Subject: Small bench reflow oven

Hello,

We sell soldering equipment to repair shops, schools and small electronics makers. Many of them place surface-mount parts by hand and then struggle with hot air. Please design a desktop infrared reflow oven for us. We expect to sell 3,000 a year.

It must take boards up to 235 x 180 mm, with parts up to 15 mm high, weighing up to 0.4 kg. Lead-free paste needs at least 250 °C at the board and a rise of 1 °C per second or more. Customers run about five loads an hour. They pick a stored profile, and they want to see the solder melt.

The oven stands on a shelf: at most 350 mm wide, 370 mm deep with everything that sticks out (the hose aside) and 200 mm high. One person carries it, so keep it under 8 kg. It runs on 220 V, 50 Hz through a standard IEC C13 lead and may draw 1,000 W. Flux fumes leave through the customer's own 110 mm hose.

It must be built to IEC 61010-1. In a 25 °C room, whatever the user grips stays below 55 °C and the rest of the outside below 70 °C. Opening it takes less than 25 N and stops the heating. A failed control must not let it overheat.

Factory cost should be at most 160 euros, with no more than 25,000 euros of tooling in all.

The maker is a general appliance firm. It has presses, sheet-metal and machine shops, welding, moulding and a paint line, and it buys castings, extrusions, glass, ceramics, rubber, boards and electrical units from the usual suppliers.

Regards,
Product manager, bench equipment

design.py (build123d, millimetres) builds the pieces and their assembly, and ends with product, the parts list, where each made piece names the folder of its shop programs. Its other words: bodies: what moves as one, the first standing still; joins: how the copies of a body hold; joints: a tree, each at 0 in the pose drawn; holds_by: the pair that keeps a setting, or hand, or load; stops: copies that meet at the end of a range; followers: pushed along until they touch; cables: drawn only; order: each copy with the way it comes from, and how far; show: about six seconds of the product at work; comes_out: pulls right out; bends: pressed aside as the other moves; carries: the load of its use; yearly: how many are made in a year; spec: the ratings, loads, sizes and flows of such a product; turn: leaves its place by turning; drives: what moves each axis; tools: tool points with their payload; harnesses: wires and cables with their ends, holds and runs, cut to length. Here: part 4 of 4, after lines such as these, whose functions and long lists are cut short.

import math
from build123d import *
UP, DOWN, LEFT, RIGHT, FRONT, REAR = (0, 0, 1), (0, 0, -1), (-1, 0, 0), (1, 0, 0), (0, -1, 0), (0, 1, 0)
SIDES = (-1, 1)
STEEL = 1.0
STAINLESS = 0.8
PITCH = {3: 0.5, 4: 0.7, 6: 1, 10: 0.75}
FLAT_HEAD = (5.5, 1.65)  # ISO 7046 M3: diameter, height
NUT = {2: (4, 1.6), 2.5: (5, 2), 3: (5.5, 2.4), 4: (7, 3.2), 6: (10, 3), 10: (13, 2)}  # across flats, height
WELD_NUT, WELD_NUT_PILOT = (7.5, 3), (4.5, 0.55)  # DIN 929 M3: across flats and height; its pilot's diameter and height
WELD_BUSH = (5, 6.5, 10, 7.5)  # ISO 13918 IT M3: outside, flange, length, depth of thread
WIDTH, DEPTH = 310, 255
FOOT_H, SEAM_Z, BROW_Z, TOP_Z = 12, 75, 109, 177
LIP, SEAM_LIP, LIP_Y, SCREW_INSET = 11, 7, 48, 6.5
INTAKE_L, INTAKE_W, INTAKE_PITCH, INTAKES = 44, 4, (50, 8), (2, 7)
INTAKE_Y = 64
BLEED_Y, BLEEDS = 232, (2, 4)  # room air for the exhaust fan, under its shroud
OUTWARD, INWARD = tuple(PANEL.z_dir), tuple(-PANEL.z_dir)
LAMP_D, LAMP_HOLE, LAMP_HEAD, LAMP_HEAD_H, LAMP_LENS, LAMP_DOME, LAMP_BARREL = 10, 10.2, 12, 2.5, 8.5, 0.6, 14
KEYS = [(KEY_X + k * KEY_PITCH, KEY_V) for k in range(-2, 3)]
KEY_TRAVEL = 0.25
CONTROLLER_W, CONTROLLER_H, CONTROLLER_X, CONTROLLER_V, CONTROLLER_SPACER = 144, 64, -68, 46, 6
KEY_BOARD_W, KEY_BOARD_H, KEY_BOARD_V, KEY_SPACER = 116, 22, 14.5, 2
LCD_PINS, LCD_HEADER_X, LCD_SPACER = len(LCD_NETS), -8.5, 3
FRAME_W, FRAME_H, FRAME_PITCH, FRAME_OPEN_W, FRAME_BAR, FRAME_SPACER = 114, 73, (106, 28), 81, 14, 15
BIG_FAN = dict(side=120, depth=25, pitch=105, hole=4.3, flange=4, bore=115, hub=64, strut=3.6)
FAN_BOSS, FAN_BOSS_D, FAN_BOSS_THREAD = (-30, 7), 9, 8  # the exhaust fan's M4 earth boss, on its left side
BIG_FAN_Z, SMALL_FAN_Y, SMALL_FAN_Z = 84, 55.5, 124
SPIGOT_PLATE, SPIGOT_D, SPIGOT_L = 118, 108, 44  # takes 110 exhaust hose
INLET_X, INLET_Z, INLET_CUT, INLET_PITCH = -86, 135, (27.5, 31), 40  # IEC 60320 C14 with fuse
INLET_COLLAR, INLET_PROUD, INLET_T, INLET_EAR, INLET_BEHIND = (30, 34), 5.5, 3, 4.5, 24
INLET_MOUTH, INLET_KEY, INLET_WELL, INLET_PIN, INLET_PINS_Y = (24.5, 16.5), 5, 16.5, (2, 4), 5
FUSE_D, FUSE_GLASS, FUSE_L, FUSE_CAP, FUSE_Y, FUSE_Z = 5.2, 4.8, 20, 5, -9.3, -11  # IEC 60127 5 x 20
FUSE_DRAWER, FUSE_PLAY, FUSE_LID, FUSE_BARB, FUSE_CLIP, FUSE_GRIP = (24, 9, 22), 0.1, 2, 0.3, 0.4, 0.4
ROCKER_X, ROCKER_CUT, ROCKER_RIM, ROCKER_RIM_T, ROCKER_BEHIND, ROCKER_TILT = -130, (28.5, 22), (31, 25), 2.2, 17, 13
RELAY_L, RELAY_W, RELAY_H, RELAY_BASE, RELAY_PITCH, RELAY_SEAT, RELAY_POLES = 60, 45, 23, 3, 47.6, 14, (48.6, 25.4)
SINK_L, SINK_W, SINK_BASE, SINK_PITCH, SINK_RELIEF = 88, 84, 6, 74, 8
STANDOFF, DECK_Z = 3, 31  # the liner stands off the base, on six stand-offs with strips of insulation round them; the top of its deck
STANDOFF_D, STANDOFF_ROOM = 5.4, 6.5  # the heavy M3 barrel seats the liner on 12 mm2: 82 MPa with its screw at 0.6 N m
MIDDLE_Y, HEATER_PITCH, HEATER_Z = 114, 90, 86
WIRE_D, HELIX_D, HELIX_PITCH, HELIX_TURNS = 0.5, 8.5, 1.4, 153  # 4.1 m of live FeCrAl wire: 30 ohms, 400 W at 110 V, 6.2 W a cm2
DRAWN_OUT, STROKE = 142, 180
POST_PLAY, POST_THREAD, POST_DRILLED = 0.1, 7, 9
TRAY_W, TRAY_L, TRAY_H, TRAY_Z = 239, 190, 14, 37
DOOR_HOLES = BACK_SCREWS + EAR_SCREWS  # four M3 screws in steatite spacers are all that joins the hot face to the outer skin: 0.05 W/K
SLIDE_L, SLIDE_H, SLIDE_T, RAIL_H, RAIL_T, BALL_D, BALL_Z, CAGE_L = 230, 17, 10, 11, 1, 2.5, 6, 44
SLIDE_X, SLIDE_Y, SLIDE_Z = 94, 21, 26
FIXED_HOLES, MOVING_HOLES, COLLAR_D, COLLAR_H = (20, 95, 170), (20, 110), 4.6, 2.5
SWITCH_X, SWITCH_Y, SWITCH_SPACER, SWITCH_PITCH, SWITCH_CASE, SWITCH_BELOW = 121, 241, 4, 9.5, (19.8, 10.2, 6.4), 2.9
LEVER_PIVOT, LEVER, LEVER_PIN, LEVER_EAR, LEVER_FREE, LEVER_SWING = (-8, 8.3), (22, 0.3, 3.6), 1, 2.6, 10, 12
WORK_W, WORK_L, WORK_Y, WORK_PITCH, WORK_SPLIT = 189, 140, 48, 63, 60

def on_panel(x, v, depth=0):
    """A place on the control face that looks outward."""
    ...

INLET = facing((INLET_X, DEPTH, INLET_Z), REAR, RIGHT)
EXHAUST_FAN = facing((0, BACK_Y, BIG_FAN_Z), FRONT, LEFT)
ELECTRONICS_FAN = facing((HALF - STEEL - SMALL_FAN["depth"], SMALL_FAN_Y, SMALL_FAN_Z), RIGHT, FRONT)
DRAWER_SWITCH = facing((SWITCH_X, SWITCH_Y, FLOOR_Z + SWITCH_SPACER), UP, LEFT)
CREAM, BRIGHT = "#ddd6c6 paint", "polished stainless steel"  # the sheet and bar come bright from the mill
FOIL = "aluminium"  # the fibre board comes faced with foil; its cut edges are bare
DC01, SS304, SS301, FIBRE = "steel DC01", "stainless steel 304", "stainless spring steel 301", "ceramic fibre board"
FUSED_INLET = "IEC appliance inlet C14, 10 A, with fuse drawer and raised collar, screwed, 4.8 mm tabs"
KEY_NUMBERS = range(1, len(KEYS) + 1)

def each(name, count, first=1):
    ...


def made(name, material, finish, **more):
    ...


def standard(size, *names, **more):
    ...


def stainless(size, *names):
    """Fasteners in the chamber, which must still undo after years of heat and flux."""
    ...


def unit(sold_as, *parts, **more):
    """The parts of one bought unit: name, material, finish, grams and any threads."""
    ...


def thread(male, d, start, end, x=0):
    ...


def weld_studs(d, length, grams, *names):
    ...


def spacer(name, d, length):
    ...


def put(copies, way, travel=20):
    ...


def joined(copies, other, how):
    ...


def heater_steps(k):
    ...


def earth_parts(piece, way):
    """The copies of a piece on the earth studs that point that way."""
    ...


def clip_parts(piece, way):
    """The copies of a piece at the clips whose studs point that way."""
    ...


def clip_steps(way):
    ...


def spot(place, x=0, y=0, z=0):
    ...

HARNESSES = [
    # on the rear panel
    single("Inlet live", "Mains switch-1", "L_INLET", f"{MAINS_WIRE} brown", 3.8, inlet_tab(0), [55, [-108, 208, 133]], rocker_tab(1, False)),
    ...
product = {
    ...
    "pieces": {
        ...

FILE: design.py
        **made("Drawer face", DC01, CREAM), **made("Drawer end", DC01, CREAM), **made("Drawer back", SS304, BRIGHT), **made("Door spacer", "ceramic steatite", "white ceramic"),
        **made("Door core", FIBRE, FOIL), **made("Door pad", FIBRE, FOIL),
        **made("Pane", "borosilicate glass 3.3", "clear"),
        **made("Pane gasket", "silicone", "black rubber"),  # closed-cell silicone sponge, squeezed by a third
        **made("Handle bar", SS304, BRIGHT), **made("Handle post", SS304, BRIGHT, threads=[thread(False, 4, 0, POST_THREAD)]),
        **made("Tray", SS304, BRIGHT), **made("Left runner", SS304, BRIGHT), **made("Right runner", SS304, BRIGHT),
        **made("Overlay", "PC", "#b9bfcd plastic"), **made("Display window", "PC", "clear"), **made("Display gasket", "foam", "black rubber"),
        **made("Key board", "FR4", "green"), **made("Controller", "FR4", "green"),
        **made("Display frame", "galvanised steel DX51D", "zinc steel"),
        **made("Heat sink", "aluminium 6063-T6", "aluminium", threads=[thread(False, 4, 0, SINK_BASE, s * RELAY_PITCH / 2) for s in SIDES]),

        # the slides lie at the floor, in the shade of the tray
        **unit("two-rail ball slide 17 x 230, opens 180, 8 kg, inner rail tapped M3, high-temperature grease",
               ("Fixed rail", "zinc steel", "zinc steel", 61),
               ("Moving rail", "zinc steel", "zinc steel", 40, *[thread(False, 3, SLIDE_T, SLIDE_T - COLLAR_H, -x) for x in MOVING_HOLES])),
        **unit("rubber foot 24 x 12 with steel washer, screw hole M4", ("Foot", "rubber", "black rubber", 5.5)),
        **unit("subminiature microswitch 20 x 10 x 6.4 with stainless hinge lever, 0.5 N, 5 A 250 V, 125 C, solder",
               ("Drawer switch", "PBT", "black plastic", 1.6), ("Drawer switch lever", SS301, "stainless steel", 0.2)),
        **unit(f"heating coil FeCrAl {WIRE_D} with twisted cold tails, 110 V 400 W", ("Heater coil", "kanthal FeCrAl", "blackened steel", 5.9)),
        **unit("thermocouple type K, bare bead, glass braid 2 mm, 480 C", ("Thermocouple", "nickel alloy in glass braid", "#b08a55 paint", 0.7)),
        **unit("ceramic bimetal disc thermostat, 300 C, opens when hot, 10 A, hand-reset cut-out", ("Thermal cutout", "steatite ceramic", "white ceramic", 8)),
        **unit("all-metal axial fan 120 x 120 x 25 with shaded-pole motor, 230 V 16 W, 115 m3/h, class H, for air to 150 C",
               ("Exhaust fan", "die-cast aluminium", "black paint", 236,
                {"male": False, "d": 4, "pitch": PITCH[4], "from": [BIG_FAN["side"] / 2, *FAN_BOSS], "to": [BIG_FAN["side"] / 2 - FAN_BOSS_THREAD, *FAN_BOSS]}),
               ("Exhaust fan rotor", "steel", "black paint", 160)),
        **unit("axial fan 40 x 40 x 10 with brushless motor, 12 V 1 W, 11 m3/h",
               ("Electronics fan", "PBT-GF30", "black plastic", 10), ("Electronics fan rotor", "PBT-GF30", "black plastic", 6.8)),
        **unit(FUSED_INLET, ("Mains inlet", "PA6", "black plastic", 14), ("Inlet contacts", "brass", "nickel", 3.6), ("Fuse drawer", "PA6", "black plastic", 2)),
        **unit(FUSED_INLET, ("Fuse clip", "phosphor bronze", "nickel", 0.2), flexible=True),
        **unit("glass fuse 5 x 20, T 5 A 250 V", ("Fuse", "glass", "clear", 0.9)),
        **unit("polyimide tape 40 wide, 183 long, silicone adhesive", ("Roof tape", "polyimide", "#c8841e plastic", 1), flexible=True),
        **unit("polyimide tape 40 wide, 77 long, silicone adhesive", ("Corner tape", "polyimide", "#c8841e plastic", 0.4), flexible=True),
        **unit("glass fibre felt sealing strip 5 x 5, 190 long, 550 C", ("Fan gasket", "glass fibre felt", "white felt", 0.75)),
        **unit("aluminium foil tape 12 wide, silicone adhesive, 315 C", ("Duct tape", "aluminium", FOIL, 1), flexible=True),
        **unit("aluminium foil tape 8 wide, silicone adhesive, 315 C", ("Window tape", "aluminium", FOIL, 0.8), flexible=True),
        **unit("mains rocker switch 31 x 25 with a high lit rocker, 2-pole, 16 A, 230 V",
               ("Mains switch", "PA66", "black plastic", 11.2), ("Mains rocker", "PC", "red plastic", 3.8)),
        **unit("mains transformer EI 41, 220 V to 9 V, 5 VA, with thermal fuse and leads",
               ("Transformer", "electrical steel", "zinc steel", 150), ("Transformer winding", "copper", "#d8c840 plastic", 50)),
        **unit("solid state relay 10 A, 24 to 380 V AC, control 3 to 32 V DC",
               ("Relay", "PBT, potted", "white plastic", 75), ("Relay base", "aluminium", "aluminium", 20.5), ("Relay terminals", "brass", "nickel", 7.6),
               ("Relay lamp", "PC", "red plastic", 0.01)),
        **unit("blue backlit graphic LCD module, 128 x 64 dots, 93 x 70, 5 V 0.5 W",
               ("Display board", "glass-filled epoxy board", "green", 20.7), ("Display bezel", "mild steel", "black", 12.2), ("Display screen", "glass", "#4a3cf0 plastic", 36.4)),
        **unit("pin header 1x20, 2.54 mm pitch, straight", ("Header bar", "PBT-GF30", "black plastic", 0.4), ("Header pins", "brass", "gold", 0.8)),
        **unit("nylon P-clip 3 mm, 10 wide, M4, black", ("Pair clip", "PA6", "black plastic", 0.5), flexible=True),
        **unit("nylon P-clip 4 mm, 10 wide, M4, black", ("Bundle clip", "PA6", "black plastic", 0.55), flexible=True),
        **unit("spring lock washer M4, DIN 127 B, 4.1 x 7.6 x 0.9", *[(name, "zinc steel", "zinc steel", 0.19) for name in ("Lock washer", "Spigot lock washer", "Handle lock washer")]),
        **unit("spring lock washer M3, DIN 127 B, 3.1 x 6.2 x 0.8, stainless",
               *[(name, SS301, "stainless steel", 0.11) for name in ("Slide lock washer", "Liner lock washer", "Runner lock washer", "Rear stud lock washer", "Door lock washer", "Terminal lock washer")]),
        **unit("spring lock washer M2, DIN 127 B, 2.1 x 4.4 x 0.5", ("Switch lock washer", "zinc steel", "zinc steel", 0.04)),
        **unit("hexagon weld nut M3, DIN 929, stainless",
               *[(name, SS304, "stainless steel", 1, thread(False, 3, WELD_NUT[1], -WELD_NUT_PILOT[1])) for name in ("Plate nut", "Front nut")]),
        **unit("panel indicator lamp 10 mm with a green plastic body, LED, 12 V DC, with leads",
               ("Lamp", "PC", "#075c48 plastic", 1.6, thread(True, LAMP_D, 0, -LAMP_BARREL)), ("Lamp lens", "PC", "#0aa884 plastic", 0.2),
               ("Lamp nut", "brass", "nickel", 1.2, thread(False, LAMP_D, 0, NUT[LAMP_D][1]))),
        **unit("tactile switch 6 x 6 x 4.5, surface mount, 1 N", ("Key switch", "PA6", "black plastic", 0.25), ("Key switch button", "POM", "grey plastic", 0.02)),
        **unit("panel of six pasted circuit boards, 189 x 140",
               ("Work panel", "FR4", "#0b7a52 plastic", 78), ("Work solder", "tin", "zinc steel", 2), ("Work chips", "epoxy", "black plastic", 7), prop=True),

        **standard("ISO7045 M2x16", "Switch screw"), **standard("ISO7045 M2.5x10", "Display screw"),
        **standard("ISO7045 M3x6", "Liner screw", "Rear screw", "Front screw"),
        **standard("ISO7045 M4x8", "Foot screw", "Relay screw", "Fan earth screw", "Handle screw"), **standard("ISO7045 M4x12", "Spigot screw"),
        **unit("countersunk screw with cross recess M3 x 8, ISO 7046, nickel plated", ("Inlet screw", "mild steel", "nickel", 0.5, thread(True, 3, -FLAT_HEAD[1], -8))),
        **standard("TAPPING 3.5x9.5", "Side screw"),
        **standard("ISO7089 M2", "Switch washer"), **standard("ISO4032 M2", "Switch nut"), **standard("ISO4032 M2.5", "Display nut"),
        **standard("ISO4032 M3", "Inlet nut", "Rear stud nut", "Key board nut", "Frame nut", "Controller nut"),
        **standard("ISO4032 M4", "Earth nut", "Earth lock nut", "Clip nut", "Spigot nut", "Sink nut"),
        **standard("ISO7089 M3", "Rear washer", "Rear stud washer", "Liner washer"), **standard("ISO7089 M4", "Earth washer", "Clip washer", "Spigot washer", "Sink washer"),
        **stainless("ISO7045 M3x5", "Plate screw", "Cutout screw"), **stainless("ISO7045 M3x6", "Slide screw", "Runner screw"), **stainless("ISO4762 M3x16", "Door screw"),
        **stainless("ISO4032 M3", "Slide nut", "Terminal nut", "Terminal lock nut", "Cutout nut"), **stainless("ISO7089 M3", "Door washer"),
        **stainless("ISO4035 M6", "Bush nut"), **stainless("ISO7089 M6", "Bush washer"),
        **standard("CLINCH M3", "Base nut", "Cover nut"), **standard("CLINCH M4", "Foot nut"),
        **unit(f"self-clinching standoff M3 x 4 with heavy barrel {STANDOFF_D} (size 3.5M3), through thread, stainless",
               ("Liner standoff", "stainless steel 303", "stainless steel", 0.5, thread(False, 3, STEEL + STANDOFF, 0))),  # stainless keeps the liner's heat from the base
        **standard("STUD M3x8", "Rear stud", finish=CREAM),  # its flush head is coated with the panel, and its thread masked
        **weld_studs(3, 12, 0.6, "Key board stud", "Controller stud"), **weld_studs(3, 20, 1, "Frame stud"),
        **weld_studs(4, 10, 0.9, "Clip stud"), **weld_studs(4, 12, 1, "Sink stud"), **weld_studs(4, 16, 1.3, "Earth stud"),
        **unit("tapped weld stud M3, 5 x 10, ISO 13918 IT, stainless", ("Door bush", SS304, "stainless steel", 1.2, thread(False, 3, WELD_BUSH[2], WELD_BUSH[2] - WELD_BUSH[3]))),
        **spacer("Key board spacer", 3, KEY_SPACER), **spacer("Controller spacer", 3, CONTROLLER_SPACER),
        **spacer("Frame spacer", 3, FRAME_SPACER), **spacer("Display spacer", 2.5, LCD_SPACER), **spacer("Switch spacer", 2, SWITCH_SPACER),
    },
    "bodies": {
        "case": ["Base-1"],
        "drawer": ["Drawer face-1", "Drawer back-1", "Door core-1", "Window tape-1", "Handle bar-1", "Tray-1", "Left runner-1", "Right runner-1",
                   "Pane gasket-1", "Hot gasket-1", "Work panel-1", "Work solder-1", "Work chips-1",
                   *[copy for name in ("Drawer end", "Pane", "Door pad", "Handle post", "Handle lock washer", "Handle screw", "Moving rail") for copy in each(name, 2)],
                   *[copy for name in ("Door bush", "Door spacer", "Door washer", "Door lock washer", "Door screw", "Runner lock washer", "Runner screw") for copy in each(name, 4)]],
        "exhaust rotor": ["Exhaust fan rotor-1"],
        "electronics rotor": ["Electronics fan rotor-1"],
        "rocker": ["Mains rocker-1"],
        "fuse": ["Fuse drawer-1", "Fuse-1"],
        "lever": ["Drawer switch lever-1"],
        **{f"key {k}": [f"Key switch button-{k}"] for k in KEY_NUMBERS},
    },
    "joins": [
        # spot welds
        *joined(["Left liner side-1", "Right liner side-1"], "Liner hood-1", "weld"),
        *joined(["Liner hood-1", "Shroud wall-1"], "Fan shroud-1", "weld"),
        *joined(["Left runner-1", "Right runner-1", "Drawer back-1"], "Tray-1", "weld"),
        # projection welds
        *joined(["Front nut-1", *each("Plate nut", 2)], "Left liner side-1", "weld"), *joined(["Front nut-2", *each("Plate nut", 2, 3)], "Right liner side-1", "weld"),
        # TIG stitches
        *joined(["Spigot plate-1", "Fan guard-1"], "Spigot tube-1", "weld"), *joined(each("Drawer end", 2), "Drawer face-1", "weld"),
        *[[f"Heater terminal-{k}", f"Heater coil-{(k + 1) // 2}", "weld"] for k in range(1, 5)],
        # capacitor-discharge stud welds
        ["Earth stud-1", "Base-1", "weld"], ["Earth stud-6", "Left liner side-1", "weld"],
        *joined([*earth_parts("Earth stud", FRONT), *clip_parts("Clip stud", FRONT)], "Rear panel-1", "weld"),
        *joined(["Earth stud-3", *each("Sink stud", 2), *clip_parts("Clip stud", DOWN), *each("Key board stud", 3), *each("Frame stud", 4), *each("Controller stud", 6)], "Cover-1", "weld"),
        *joined(each("Door bush", len(DOOR_HOLES)), "Drawer face-1", "weld"),
        # silver-brazed with a torch
        *joined(each("Handle post", 2), "Handle bar-1", "solder"),
        # clinched and crimped
        *joined([*each("Foot nut", 4), *each("Liner standoff", 6), *each("Base nut", 5)], "Base-1", "press"),
        *joined(each("Cover nut", 7), "Cover-1", "press"), *joined(each("Rear stud", 4), "Rear panel-1", "press"),
        *[[f"Sensor tube-{k}", f"{name}-{k}", "crimp"] for k in (1, 2) for name in ("Sensor bush", "Thermocouple")],
        # high-temperature refractory cement, good to 1000 C
        *[[f"Heater cap-{k}", f"Heater tube-{(k + 1) // 2}", "glue"] for k in range(1, 5)],
        *joined(["Roof insulation-1", "Front insulation-1"], "Liner hood-1", "glue"), *joined(each("Rear insulation", 2), "Roof insulation-1", "glue"),
        *joined([*each("Rear insulation", 2), "Fan gasket-1"], "Fan shroud-1", "glue"), ["Shroud insulation-1", "Shroud wall-1", "glue"],
        *joined(["Drawer back-1", "Pane-2"], "Hot gasket-1", "glue"),
        *joined(each("Side insulation", 2), "Roof insulation-1", "glue"), ["Floor insulation-1", "Base-1", "glue"], *joined(each("Door pad", 2), "Door core-1", "glue"),
        # the tapes' own adhesive
        *joined(each("Roof tape", 2), "Roof insulation-1", "glue"), *[[f"Corner tape-{k}", f"Rear insulation-{k}", "glue"] for k in (1, 2)],
        *[[f"{tape}-{k}", f"Side insulation-{k}", "glue"] for k in (1, 2) for tape in ("Roof tape", "Corner tape")],
        ["Duct tape-1", "Floor insulation-1", "glue"], ["Window tape-1", "Door core-1", "glue"],
        # high-temperature silicone sealant
        *joined(["Drawer face-1", "Pane-1"], "Pane gasket-1", "glue"),
        # the overlay's and the foam's own adhesive, and transfer tape round the window
        *joined(["Overlay-1", "Display window-1"], "Cover-1", "glue"), ["Display gasket-1", "Display window-1", "glue"],
        # electric parts
        *joined(each("Key switch", len(KEYS)), "Key board-1", "solder"), ["Header pins-1", "Display board-1", "solder"], ["Header pins-1", "Header bar-1", "press"],
        *[[f"Lamp lens-{k}", f"Lamp-{k}", "press"] for k in (1, 2)],
        ["Mains switch-1", "Rear panel-1", "snap"], ["Fuse-1", "Fuse drawer-1", "snap"],
        # the chips lie in paste until they are reflowed
        *joined(["Work solder-1", "Work chips-1"], "Work panel-1", "solder"),
        ["Work panel-1", "Tray-1", "rests"],
    ],
    "joints": [
        {"name": "drawer", "type": "slide", "on": "case", "moves": "drawer", "at": [SLIDE_X + SLIDE_T / 2, SLIDE_Y, SLIDE_Z], "axis": FRONT,
         "range": [-DRAWN_OUT, STROKE - DRAWN_OUT], "holds_by": ["Catch spring-1", "Left runner-1"]},
        {"name": "exhaust fan", "type": "hinge", "on": "case", "moves": "exhaust rotor", "at": EXHAUST_FAN.position, "axis": FRONT},
        {"name": "electronics fan", "type": "hinge", "on": "case", "moves": "electronics rotor", "at": ELECTRONICS_FAN.position, "axis": RIGHT},
        {"name": "mains", "type": "hinge", "on": "case", "moves": "rocker", "at": [ROCKER_X, DEPTH + ROCKER_RIM_T / 2, INLET_Z], "axis": RIGHT,
         "range": [-2 * ROCKER_TILT, 0], "holds_by": ["Mains rocker-1", "Mains switch-1"]},
        {"name": "fuse drawer", "type": "slide", "on": "case", "moves": "fuse", "at": spot(INLET, 0, FUSE_Y), "axis": REAR,
         "range": [0, FUSE_DRAWER[2]], "comes_out": True, "holds_by": ["Fuse clip-1", "Fuse-1"]},
        {"name": "interlock", "type": "hinge", "on": "case", "moves": "lever", "at": spot(DRAWER_SWITCH, *LEVER_PIVOT, SWITCH_CASE[2] / 2), "axis": DOWN, "range": [0, LEVER_SWING]},
        *[{"name": f"key {k}", "type": "slide", "on": "case", "moves": f"key {k}", "at": on_panel(x, v).position, "axis": INWARD, "range": [0, KEY_TRAVEL],
           "holds_by": [f"Key switch button-{k}", f"Key switch-{k}"]} for k, (x, v) in zip(KEY_NUMBERS, KEYS)],
    ],
    "stops": [
        {"joint": "drawer", "at": -DRAWN_OUT, "between": ["Drawer face-1", "Base-1"]},
        {"joint": "drawer", "at": STROKE - DRAWN_OUT, "between": ["Moving rail-1", "Fixed rail-1"]},
    ],
    "followers": [{"joint": "interlock", "between": ["Drawer switch lever-1", "Right runner-1"], "toward": -1}],
    "bends": [["Catch spring-1", "Left runner-1"], ["Fuse clip-1", "Fuse-1"], ["Fuse clip-2", "Fuse-1"]],
    "drives": [
        {"joint": "exhaust fan", "by": ["Exhaust fan-1", "Exhaust fan rotor-1"], "rated": 0.012, "peak": 0.018, "speed": 15000, "brake": False},
        {"joint": "electronics fan", "by": ["Electronics fan-1", "Electronics fan rotor-1"], "rated": 0.0006, "peak": 0.0012, "speed": 36000, "brake": False},
    ],
    "tools": [{"on": "Tray-1", "at": [0, MIDDLE_Y - DRAWN_OUT, TRAY_Z + STAINLESS], "payload_kg": 0.5}],
    "carries": [{"on": ["Tray-1"], "newtons": 5}],
    # Supplies
    #   220 V AC, 3.8 A: C14 inlet with its 5 A fuse, then the two-pole rocker, which also serves as the stop switch
    #   9 V AC, 0.5 A: transformer, behind the controller's 0.5 A fuse
    #   12 V DC, 0.15 A, 5 V DC, 0.15 A and 3.3 V: bridge and regulators on the controller
    # Loads and inputs, with their harnesses
    #   exhaust fan, 220 V, 0.1 A: triac on the controller; Mains
    #   relay input, electronics fan and two lamps, 12 V: transistors on the controller; Relay input, Electronics fan, Lamps
    #   drawer switch, in series with the relay's input: Low voltage
    #   display, key board and two thermocouples: Display, Keys, Thermocouples
    #   earth: inlet to the rear panel, and from its three studs to exhaust fan, base, liner and cover
    #     the drawer holds nothing electric, and is earthed through its slides and, whenever the heaters can run, its catch, whose seat is masked bare
    "cables": [],
    "harnesses": HARNESSES,
    "order": [
        {"put": ["Base-1"]},
        {"put": each("Base nut", 5), "path": [[0, -DEPTH + LIP_Y / 2, 0], [0, 0, 70]]}, put(each("Foot nut", 4), UP, 5), put(each("Liner standoff", 6), DOWN),
        put("Earth stud-1", UP, 70),
        put(each("Foot", 4), DOWN), put(each("Foot screw", 4), DOWN),
        put(["Floor insulation-1", *each("Foot insulation", 2)], UP, 70), put("Duct tape-1", UP, 70),
        {"group": "floor", "steps": [
            {"put": ["Liner floor-1"]}, put(["Fixed rail-1", "Moving rail-1"], LEFT, 60), put(["Fixed rail-2", "Moving rail-2"], RIGHT, 60),
            put(each("Slide screw", 3), LEFT, 60), put(each("Slide screw", 3, 4), RIGHT, 60),
            *[{"put": each(piece, 3, first), "path": [[-6 * s, 0, 0], [0, 0, -20]]} for piece in ("Slide lock washer", "Slide nut") for s, first in zip(SIDES, (1, 4))]]},
        put("@floor", UP, 70),
        *[put(each(piece, 2), DOWN) for piece in ("Switch washer", "Switch lock washer", "Switch screw")],
        put(each("Switch spacer", 2), UP, 70), put(["Drawer switch-1", "Drawer switch lever-1"], UP, 70), put(each("Switch nut", 2), UP),
        put("Earth washer-1", UP),

        heater_steps(1), heater_steps(2),
        {"group": "left side", "steps": [{"put": ["Left liner side-1"]}, put(each("Plate nut", 2), RIGHT), put("Front nut-1", REAR), put("Earth stud-6", UP)]},
        {"group": "right side", "steps": [{"put": ["Right liner side-1"]}, put(each("Plate nut", 2, 3), LEFT), put("Front nut-2", REAR)]},
        {"group": "chamber", "steps": [
            {"put": ["Liner hood-1"]}, put("Fan shroud-1", REAR), put("Shroud wall-1", UP, 50), put("@left side", LEFT), put("@right side", RIGHT),
            put(each("Sensor bush", 2), UP), put(each("Bush washer", 2), DOWN), put(each("Bush nut", 2), DOWN), put(each("Sensor tube", 2), UP, 50), put(each("Thermocouple", 2), UP, 70),
            put("Thermal cutout-1", UP), put(each("Cutout screw", 2), UP), put(each("Cutout nut", 2), DOWN),
            put(each("Rear insulation", 2), REAR), put("Roof insulation-1", UP, 50), put("Shroud insulation-1", UP, 40), put("Front insulation-1", FRONT),
            *[{"put": [f"Side insulation-{k}"], "path": [[0, 0, 20], [40 * s, 0, 0]]} for k, s in enumerate(SIDES, 1)],
            put([*each("Corner tape", 2), "Fan gasket-1"], REAR), put(each("Roof tape", 2), UP)]},
        put("@chamber", UP, 80), *[put(each(piece, 6), UP) for piece in ("Liner washer", "Liner lock washer", "Liner screw")], put("Earth washer-6", UP),
        {"put": ["Heater plate-1"], "path": [[-20, 0, 0], [0, 0, 50]]}, put(each("Plate screw", 2), LEFT, 40),
        put("@heater 1", RIGHT, 310), put("@heater 2", RIGHT, 310),
        {"put": ["Heater plate-2"], "path": [[24, 0, 0], [0, 0, 50]]}, put(each("Plate screw", 2, 3), RIGHT, 40),
        *[put([f"{piece}-2", f"{piece}-4"], RIGHT) for piece in ("Terminal lock washer", "Terminal lock nut")],

        {"group": "spigot", "steps": [{"put": ["Spigot tube-1"]}, put("Fan guard-1", FRONT), put("Spigot plate-1", FRONT)]},
        {"group": "fuse", "steps": [{"put": ["Fuse drawer-1"]}, put("Fuse-1", UP)]},
        {"group": "rear", "steps": [
            {"put": ["Rear panel-1"]}, put(each("Rear stud", 4), REAR), put([*earth_parts("Earth stud", FRONT), *clip_parts("Clip stud", FRONT)], FRONT),
            put(["Mains inlet-1", "Inlet contacts-1", *each("Fuse clip", 2)], REAR, 40), put(each("Inlet screw", 2), REAR), put(each("Inlet nut", 2), FRONT), put("@fuse", REAR, 30),
            put(["Mains switch-1", "Mains rocker-1"], REAR, 40),
            put(["Transformer-1", "Transformer winding-1"], FRONT), put("Catch spring-1", FRONT),
            *[put(each(piece, 4), FRONT) for piece in ("Rear stud washer", "Rear stud lock washer", "Rear stud nut")],
            put(["Exhaust fan-1", "Exhaust fan rotor-1"], FRONT, 40), put("@spigot", REAR),
            *[put([f"{piece}-{k}", f"{piece}-{k + 2}"], way) for piece in ("Spigot lock washer", "Spigot nut") for k, way in ((1, DOWN), (2, UP))],
            put(each("Spigot washer", 4), REAR), put(each("Spigot screw", 4), REAR),
            *[put([f"{piece}-2", f"{piece}-4"], FRONT) for piece in ("Earth washer", "Lock washer", "Earth nut")],
            put(each("Lock washer", 2, 7), FRONT), put(each("Earth lock nut", 2), FRONT),
            put("Lock washer-9", LEFT, 100), put("Fan earth screw-1", LEFT, 110), *clip_steps(FRONT)]},
        put("@rear", REAR, 50), put(each("Rear washer", 5), REAR), put(each("Rear screw", 5), REAR),
        *[put(earth_parts(piece, UP), UP, 170) for piece in ("Lock washer", "Earth nut")],
        *[put([f"{piece}-1", f"{piece}-3"], LEFT) for piece in ("Terminal lock washer", "Terminal lock nut")],

        # the drawer goes in while the cover is off, so that its switch and catch can be set
        {"group": "handle", "steps": [{"put": ["Handle bar-1"]}, put(each("Handle post", 2), REAR)]},
        {"group": "tray", "steps": [{"put": ["Tray-1"]}, put(["Left runner-1", "Right runner-1"], DOWN), put("Drawer back-1", FRONT), put("Hot gasket-1", FRONT)]},
        {"group": "drawer", "steps": [
            {"put": ["Drawer face-1"]}, put(each("Drawer end", 2), REAR, 30), put(each("Door bush", len(DOOR_HOLES)), REAR, 30),
            put("@handle", FRONT), put(each("Handle lock washer", 2), REAR, 30), put(each("Handle screw", 2), REAR, 30), put(each("Door spacer", len(DOOR_HOLES)), REAR, 30),
            *[put(copy, REAR, 30) for copy in ("Pane gasket-1", "Door pad-1", "Pane-1", "Door core-1", "Window tape-1", "Door pad-2", "Pane-2", "@tray")],
            *[{"put": each(piece, 2, first), "path": [[0, 20, 0], [0, 0, rise]]} for piece in ("Door washer", "Door lock washer", "Door screw") for first, rise in ((1, 30), (3, -30))]]},
        put("@drawer", FRONT, 220), *[put(each(piece, 2, first), way) for piece in ("Runner lock washer", "Runner screw") for first, way in ((1, LEFT), (3, RIGHT))],

        {"group": "keys", "steps": [
            {"put": ["Key board-1"]}, *[put([f"Key switch-{k}", f"Key switch button-{k}"], OUTWARD) for k in KEY_NUMBERS]]},
        {"group": "display", "steps": [
            {"put": ["Display frame-1"]}, put(each("Display spacer", 4), OUTWARD), put(["Display board-1", "Display bezel-1", "Display screen-1"], OUTWARD),
            put(each("Display screw", 4), OUTWARD), put(each("Display nut", 4), INWARD), put(["Header bar-1", "Header pins-1"], INWARD)]},
        {"group": "cover", "steps": [
            {"put": ["Cover-1"]},
            put([*each("Key board stud", 3), *each("Frame stud", 4), *each("Controller stud", 6)], INWARD), put(["Earth stud-3", *each("Sink stud", 2), *clip_parts("Clip stud", DOWN)], DOWN),
            {"put": each("Cover nut", 5), "path": [[0, -5, 0], [15, 0, 0], [0, 0, -110]]}, {"put": each("Cover nut", 2, 6), "path": [[0, -5, 0], [-15, 0, 0], [0, 0, -110]]},
            put("Overlay-1", OUTWARD), put("Display window-1", INWARD), put("Display gasket-1", INWARD),
            *[put([f"Lamp-{k}", f"Lamp lens-{k}"], OUTWARD) for k in (1, 2)], put(each("Lamp nut", 2), INWARD),
            put([*each("Key board spacer", 3), *each("Frame spacer", 4), *each("Controller spacer", 6)], INWARD, 25),
            put("@keys", INWARD), put(each("Key board nut", 3), INWARD),
            put("@display", INWARD, 25), put(each("Frame nut", 4), INWARD),
            put("Controller-1", INWARD), put(each("Controller nut", 6), INWARD),
            put("Heat sink-1", DOWN), put(each("Sink washer", 2), DOWN), put(each("Sink nut", 2), DOWN),
            put(["Relay-1", "Relay base-1", "Relay terminals-1", "Relay lamp-1"], DOWN, 30), put(each("Relay screw", 2), DOWN, 30),
            {"put": ["Electronics fan-1", "Electronics fan rotor-1"], "path": [[0, 140, 0], [-20, 0, 0], [0, 0, -80]]}, put(each("Side screw", 4), RIGHT),
            *clip_steps(DOWN), put("Earth washer-3", DOWN), put("Lock washer-3", DOWN), put("Earth nut-3", DOWN)]},
        *[put(f"{piece}-5", FRONT) for piece in ("Earth washer", "Lock washer", "Earth nut")],
        {"put": ["@cover"], "path": [[0, -18, 0], [0, 0, 130]]},
        put(each("Rear washer", 7, 6), REAR), put(each("Rear screw", 7, 6), REAR), put(each("Front screw", 2), FRONT, 30),

        {"put": ["Work panel-1", "Work solder-1", "Work chips-1"], "turn": {"at": [0, WORK_Y + WORK_L - DRAWN_OUT, TRAY_Z + STAINLESS], "axis": LEFT, "angle": 18},
         "path": [[0, -150, 45], [0, 0, 60]]},
    ],
    "show": [
        {"move": {"drawer": -DRAWN_OUT}, "seconds": 1.3},
        {"move": {"key 1": KEY_TRAVEL}, "seconds": 0.2},
        {"move": {"key 1": 0}, "seconds": 0.2},
        {"light": True, "move": {"electronics fan": 1440}, "seconds": 1.3, "steady": True},
        {"light": False, "move": {"exhaust fan": 1440, "electronics fan": 2880}, "seconds": 1.5, "steady": True},
        {"move": {"drawer": STROKE - DRAWN_OUT}, "seconds": 1.5},
    ],
    "spec": {
        "size": [WIDTH, None, TOP_Z],
        "grams": 6500,
        "volts": 220, "watts": 800, "range_c": [20, 280], "rpm": 2500,
        "hot": {"Heater coil-1": 850, "Heater coil-2": 850},
        "meets": ["hot air", "flux fumes"],
        "wetted": ["Liner hood-1", "Liner floor-1", "Left liner side-1", "Right liner side-1", "Drawer back-1", "Tray-1", "Left runner-1", "Right runner-1", "Pane-2", "Hot gasket-1",
                   *[copy for name in ("Heater tube", "Sensor tube", "Thermocouple", "Fixed rail", "Moving rail") for copy in each(name, 2)], *each("Heater cap", 4),
                   "Fan shroud-1", "Shroud wall-1", "Fan gasket-1", "Exhaust fan-1", "Exhaust fan rotor-1", "Fan guard-1", "Spigot tube-1"],
        "mates": [["Mains inlet-1", "IEC 60320 C14", [INLET_X, DEPTH + INLET_PROUD, INLET_Z - INLET_PINS_Y], REAR],
                  ["Spigot tube-1", "exhaust hose 110", [0, DEPTH + STEEL + SPIGOT_L, BIG_FAN_Z], REAR]],
        "flows": [{"of": "air", "bar": 0.0005, "in": [INTAKE_PITCH[0] / 2, y, FOOT_H + STEEL / 2], "out": [0, DEPTH + SPIGOT_L, BIG_FAN_Z], "bore": 3}
                  for y in (INTAKE_Y, BLEED_Y - INTAKE_PITCH[1] / 2)],
        "work": [{"drive": "drawer", "by": "hand", "out": "drawer", "travel": STROKE, "newtons": 18}],
    },
}
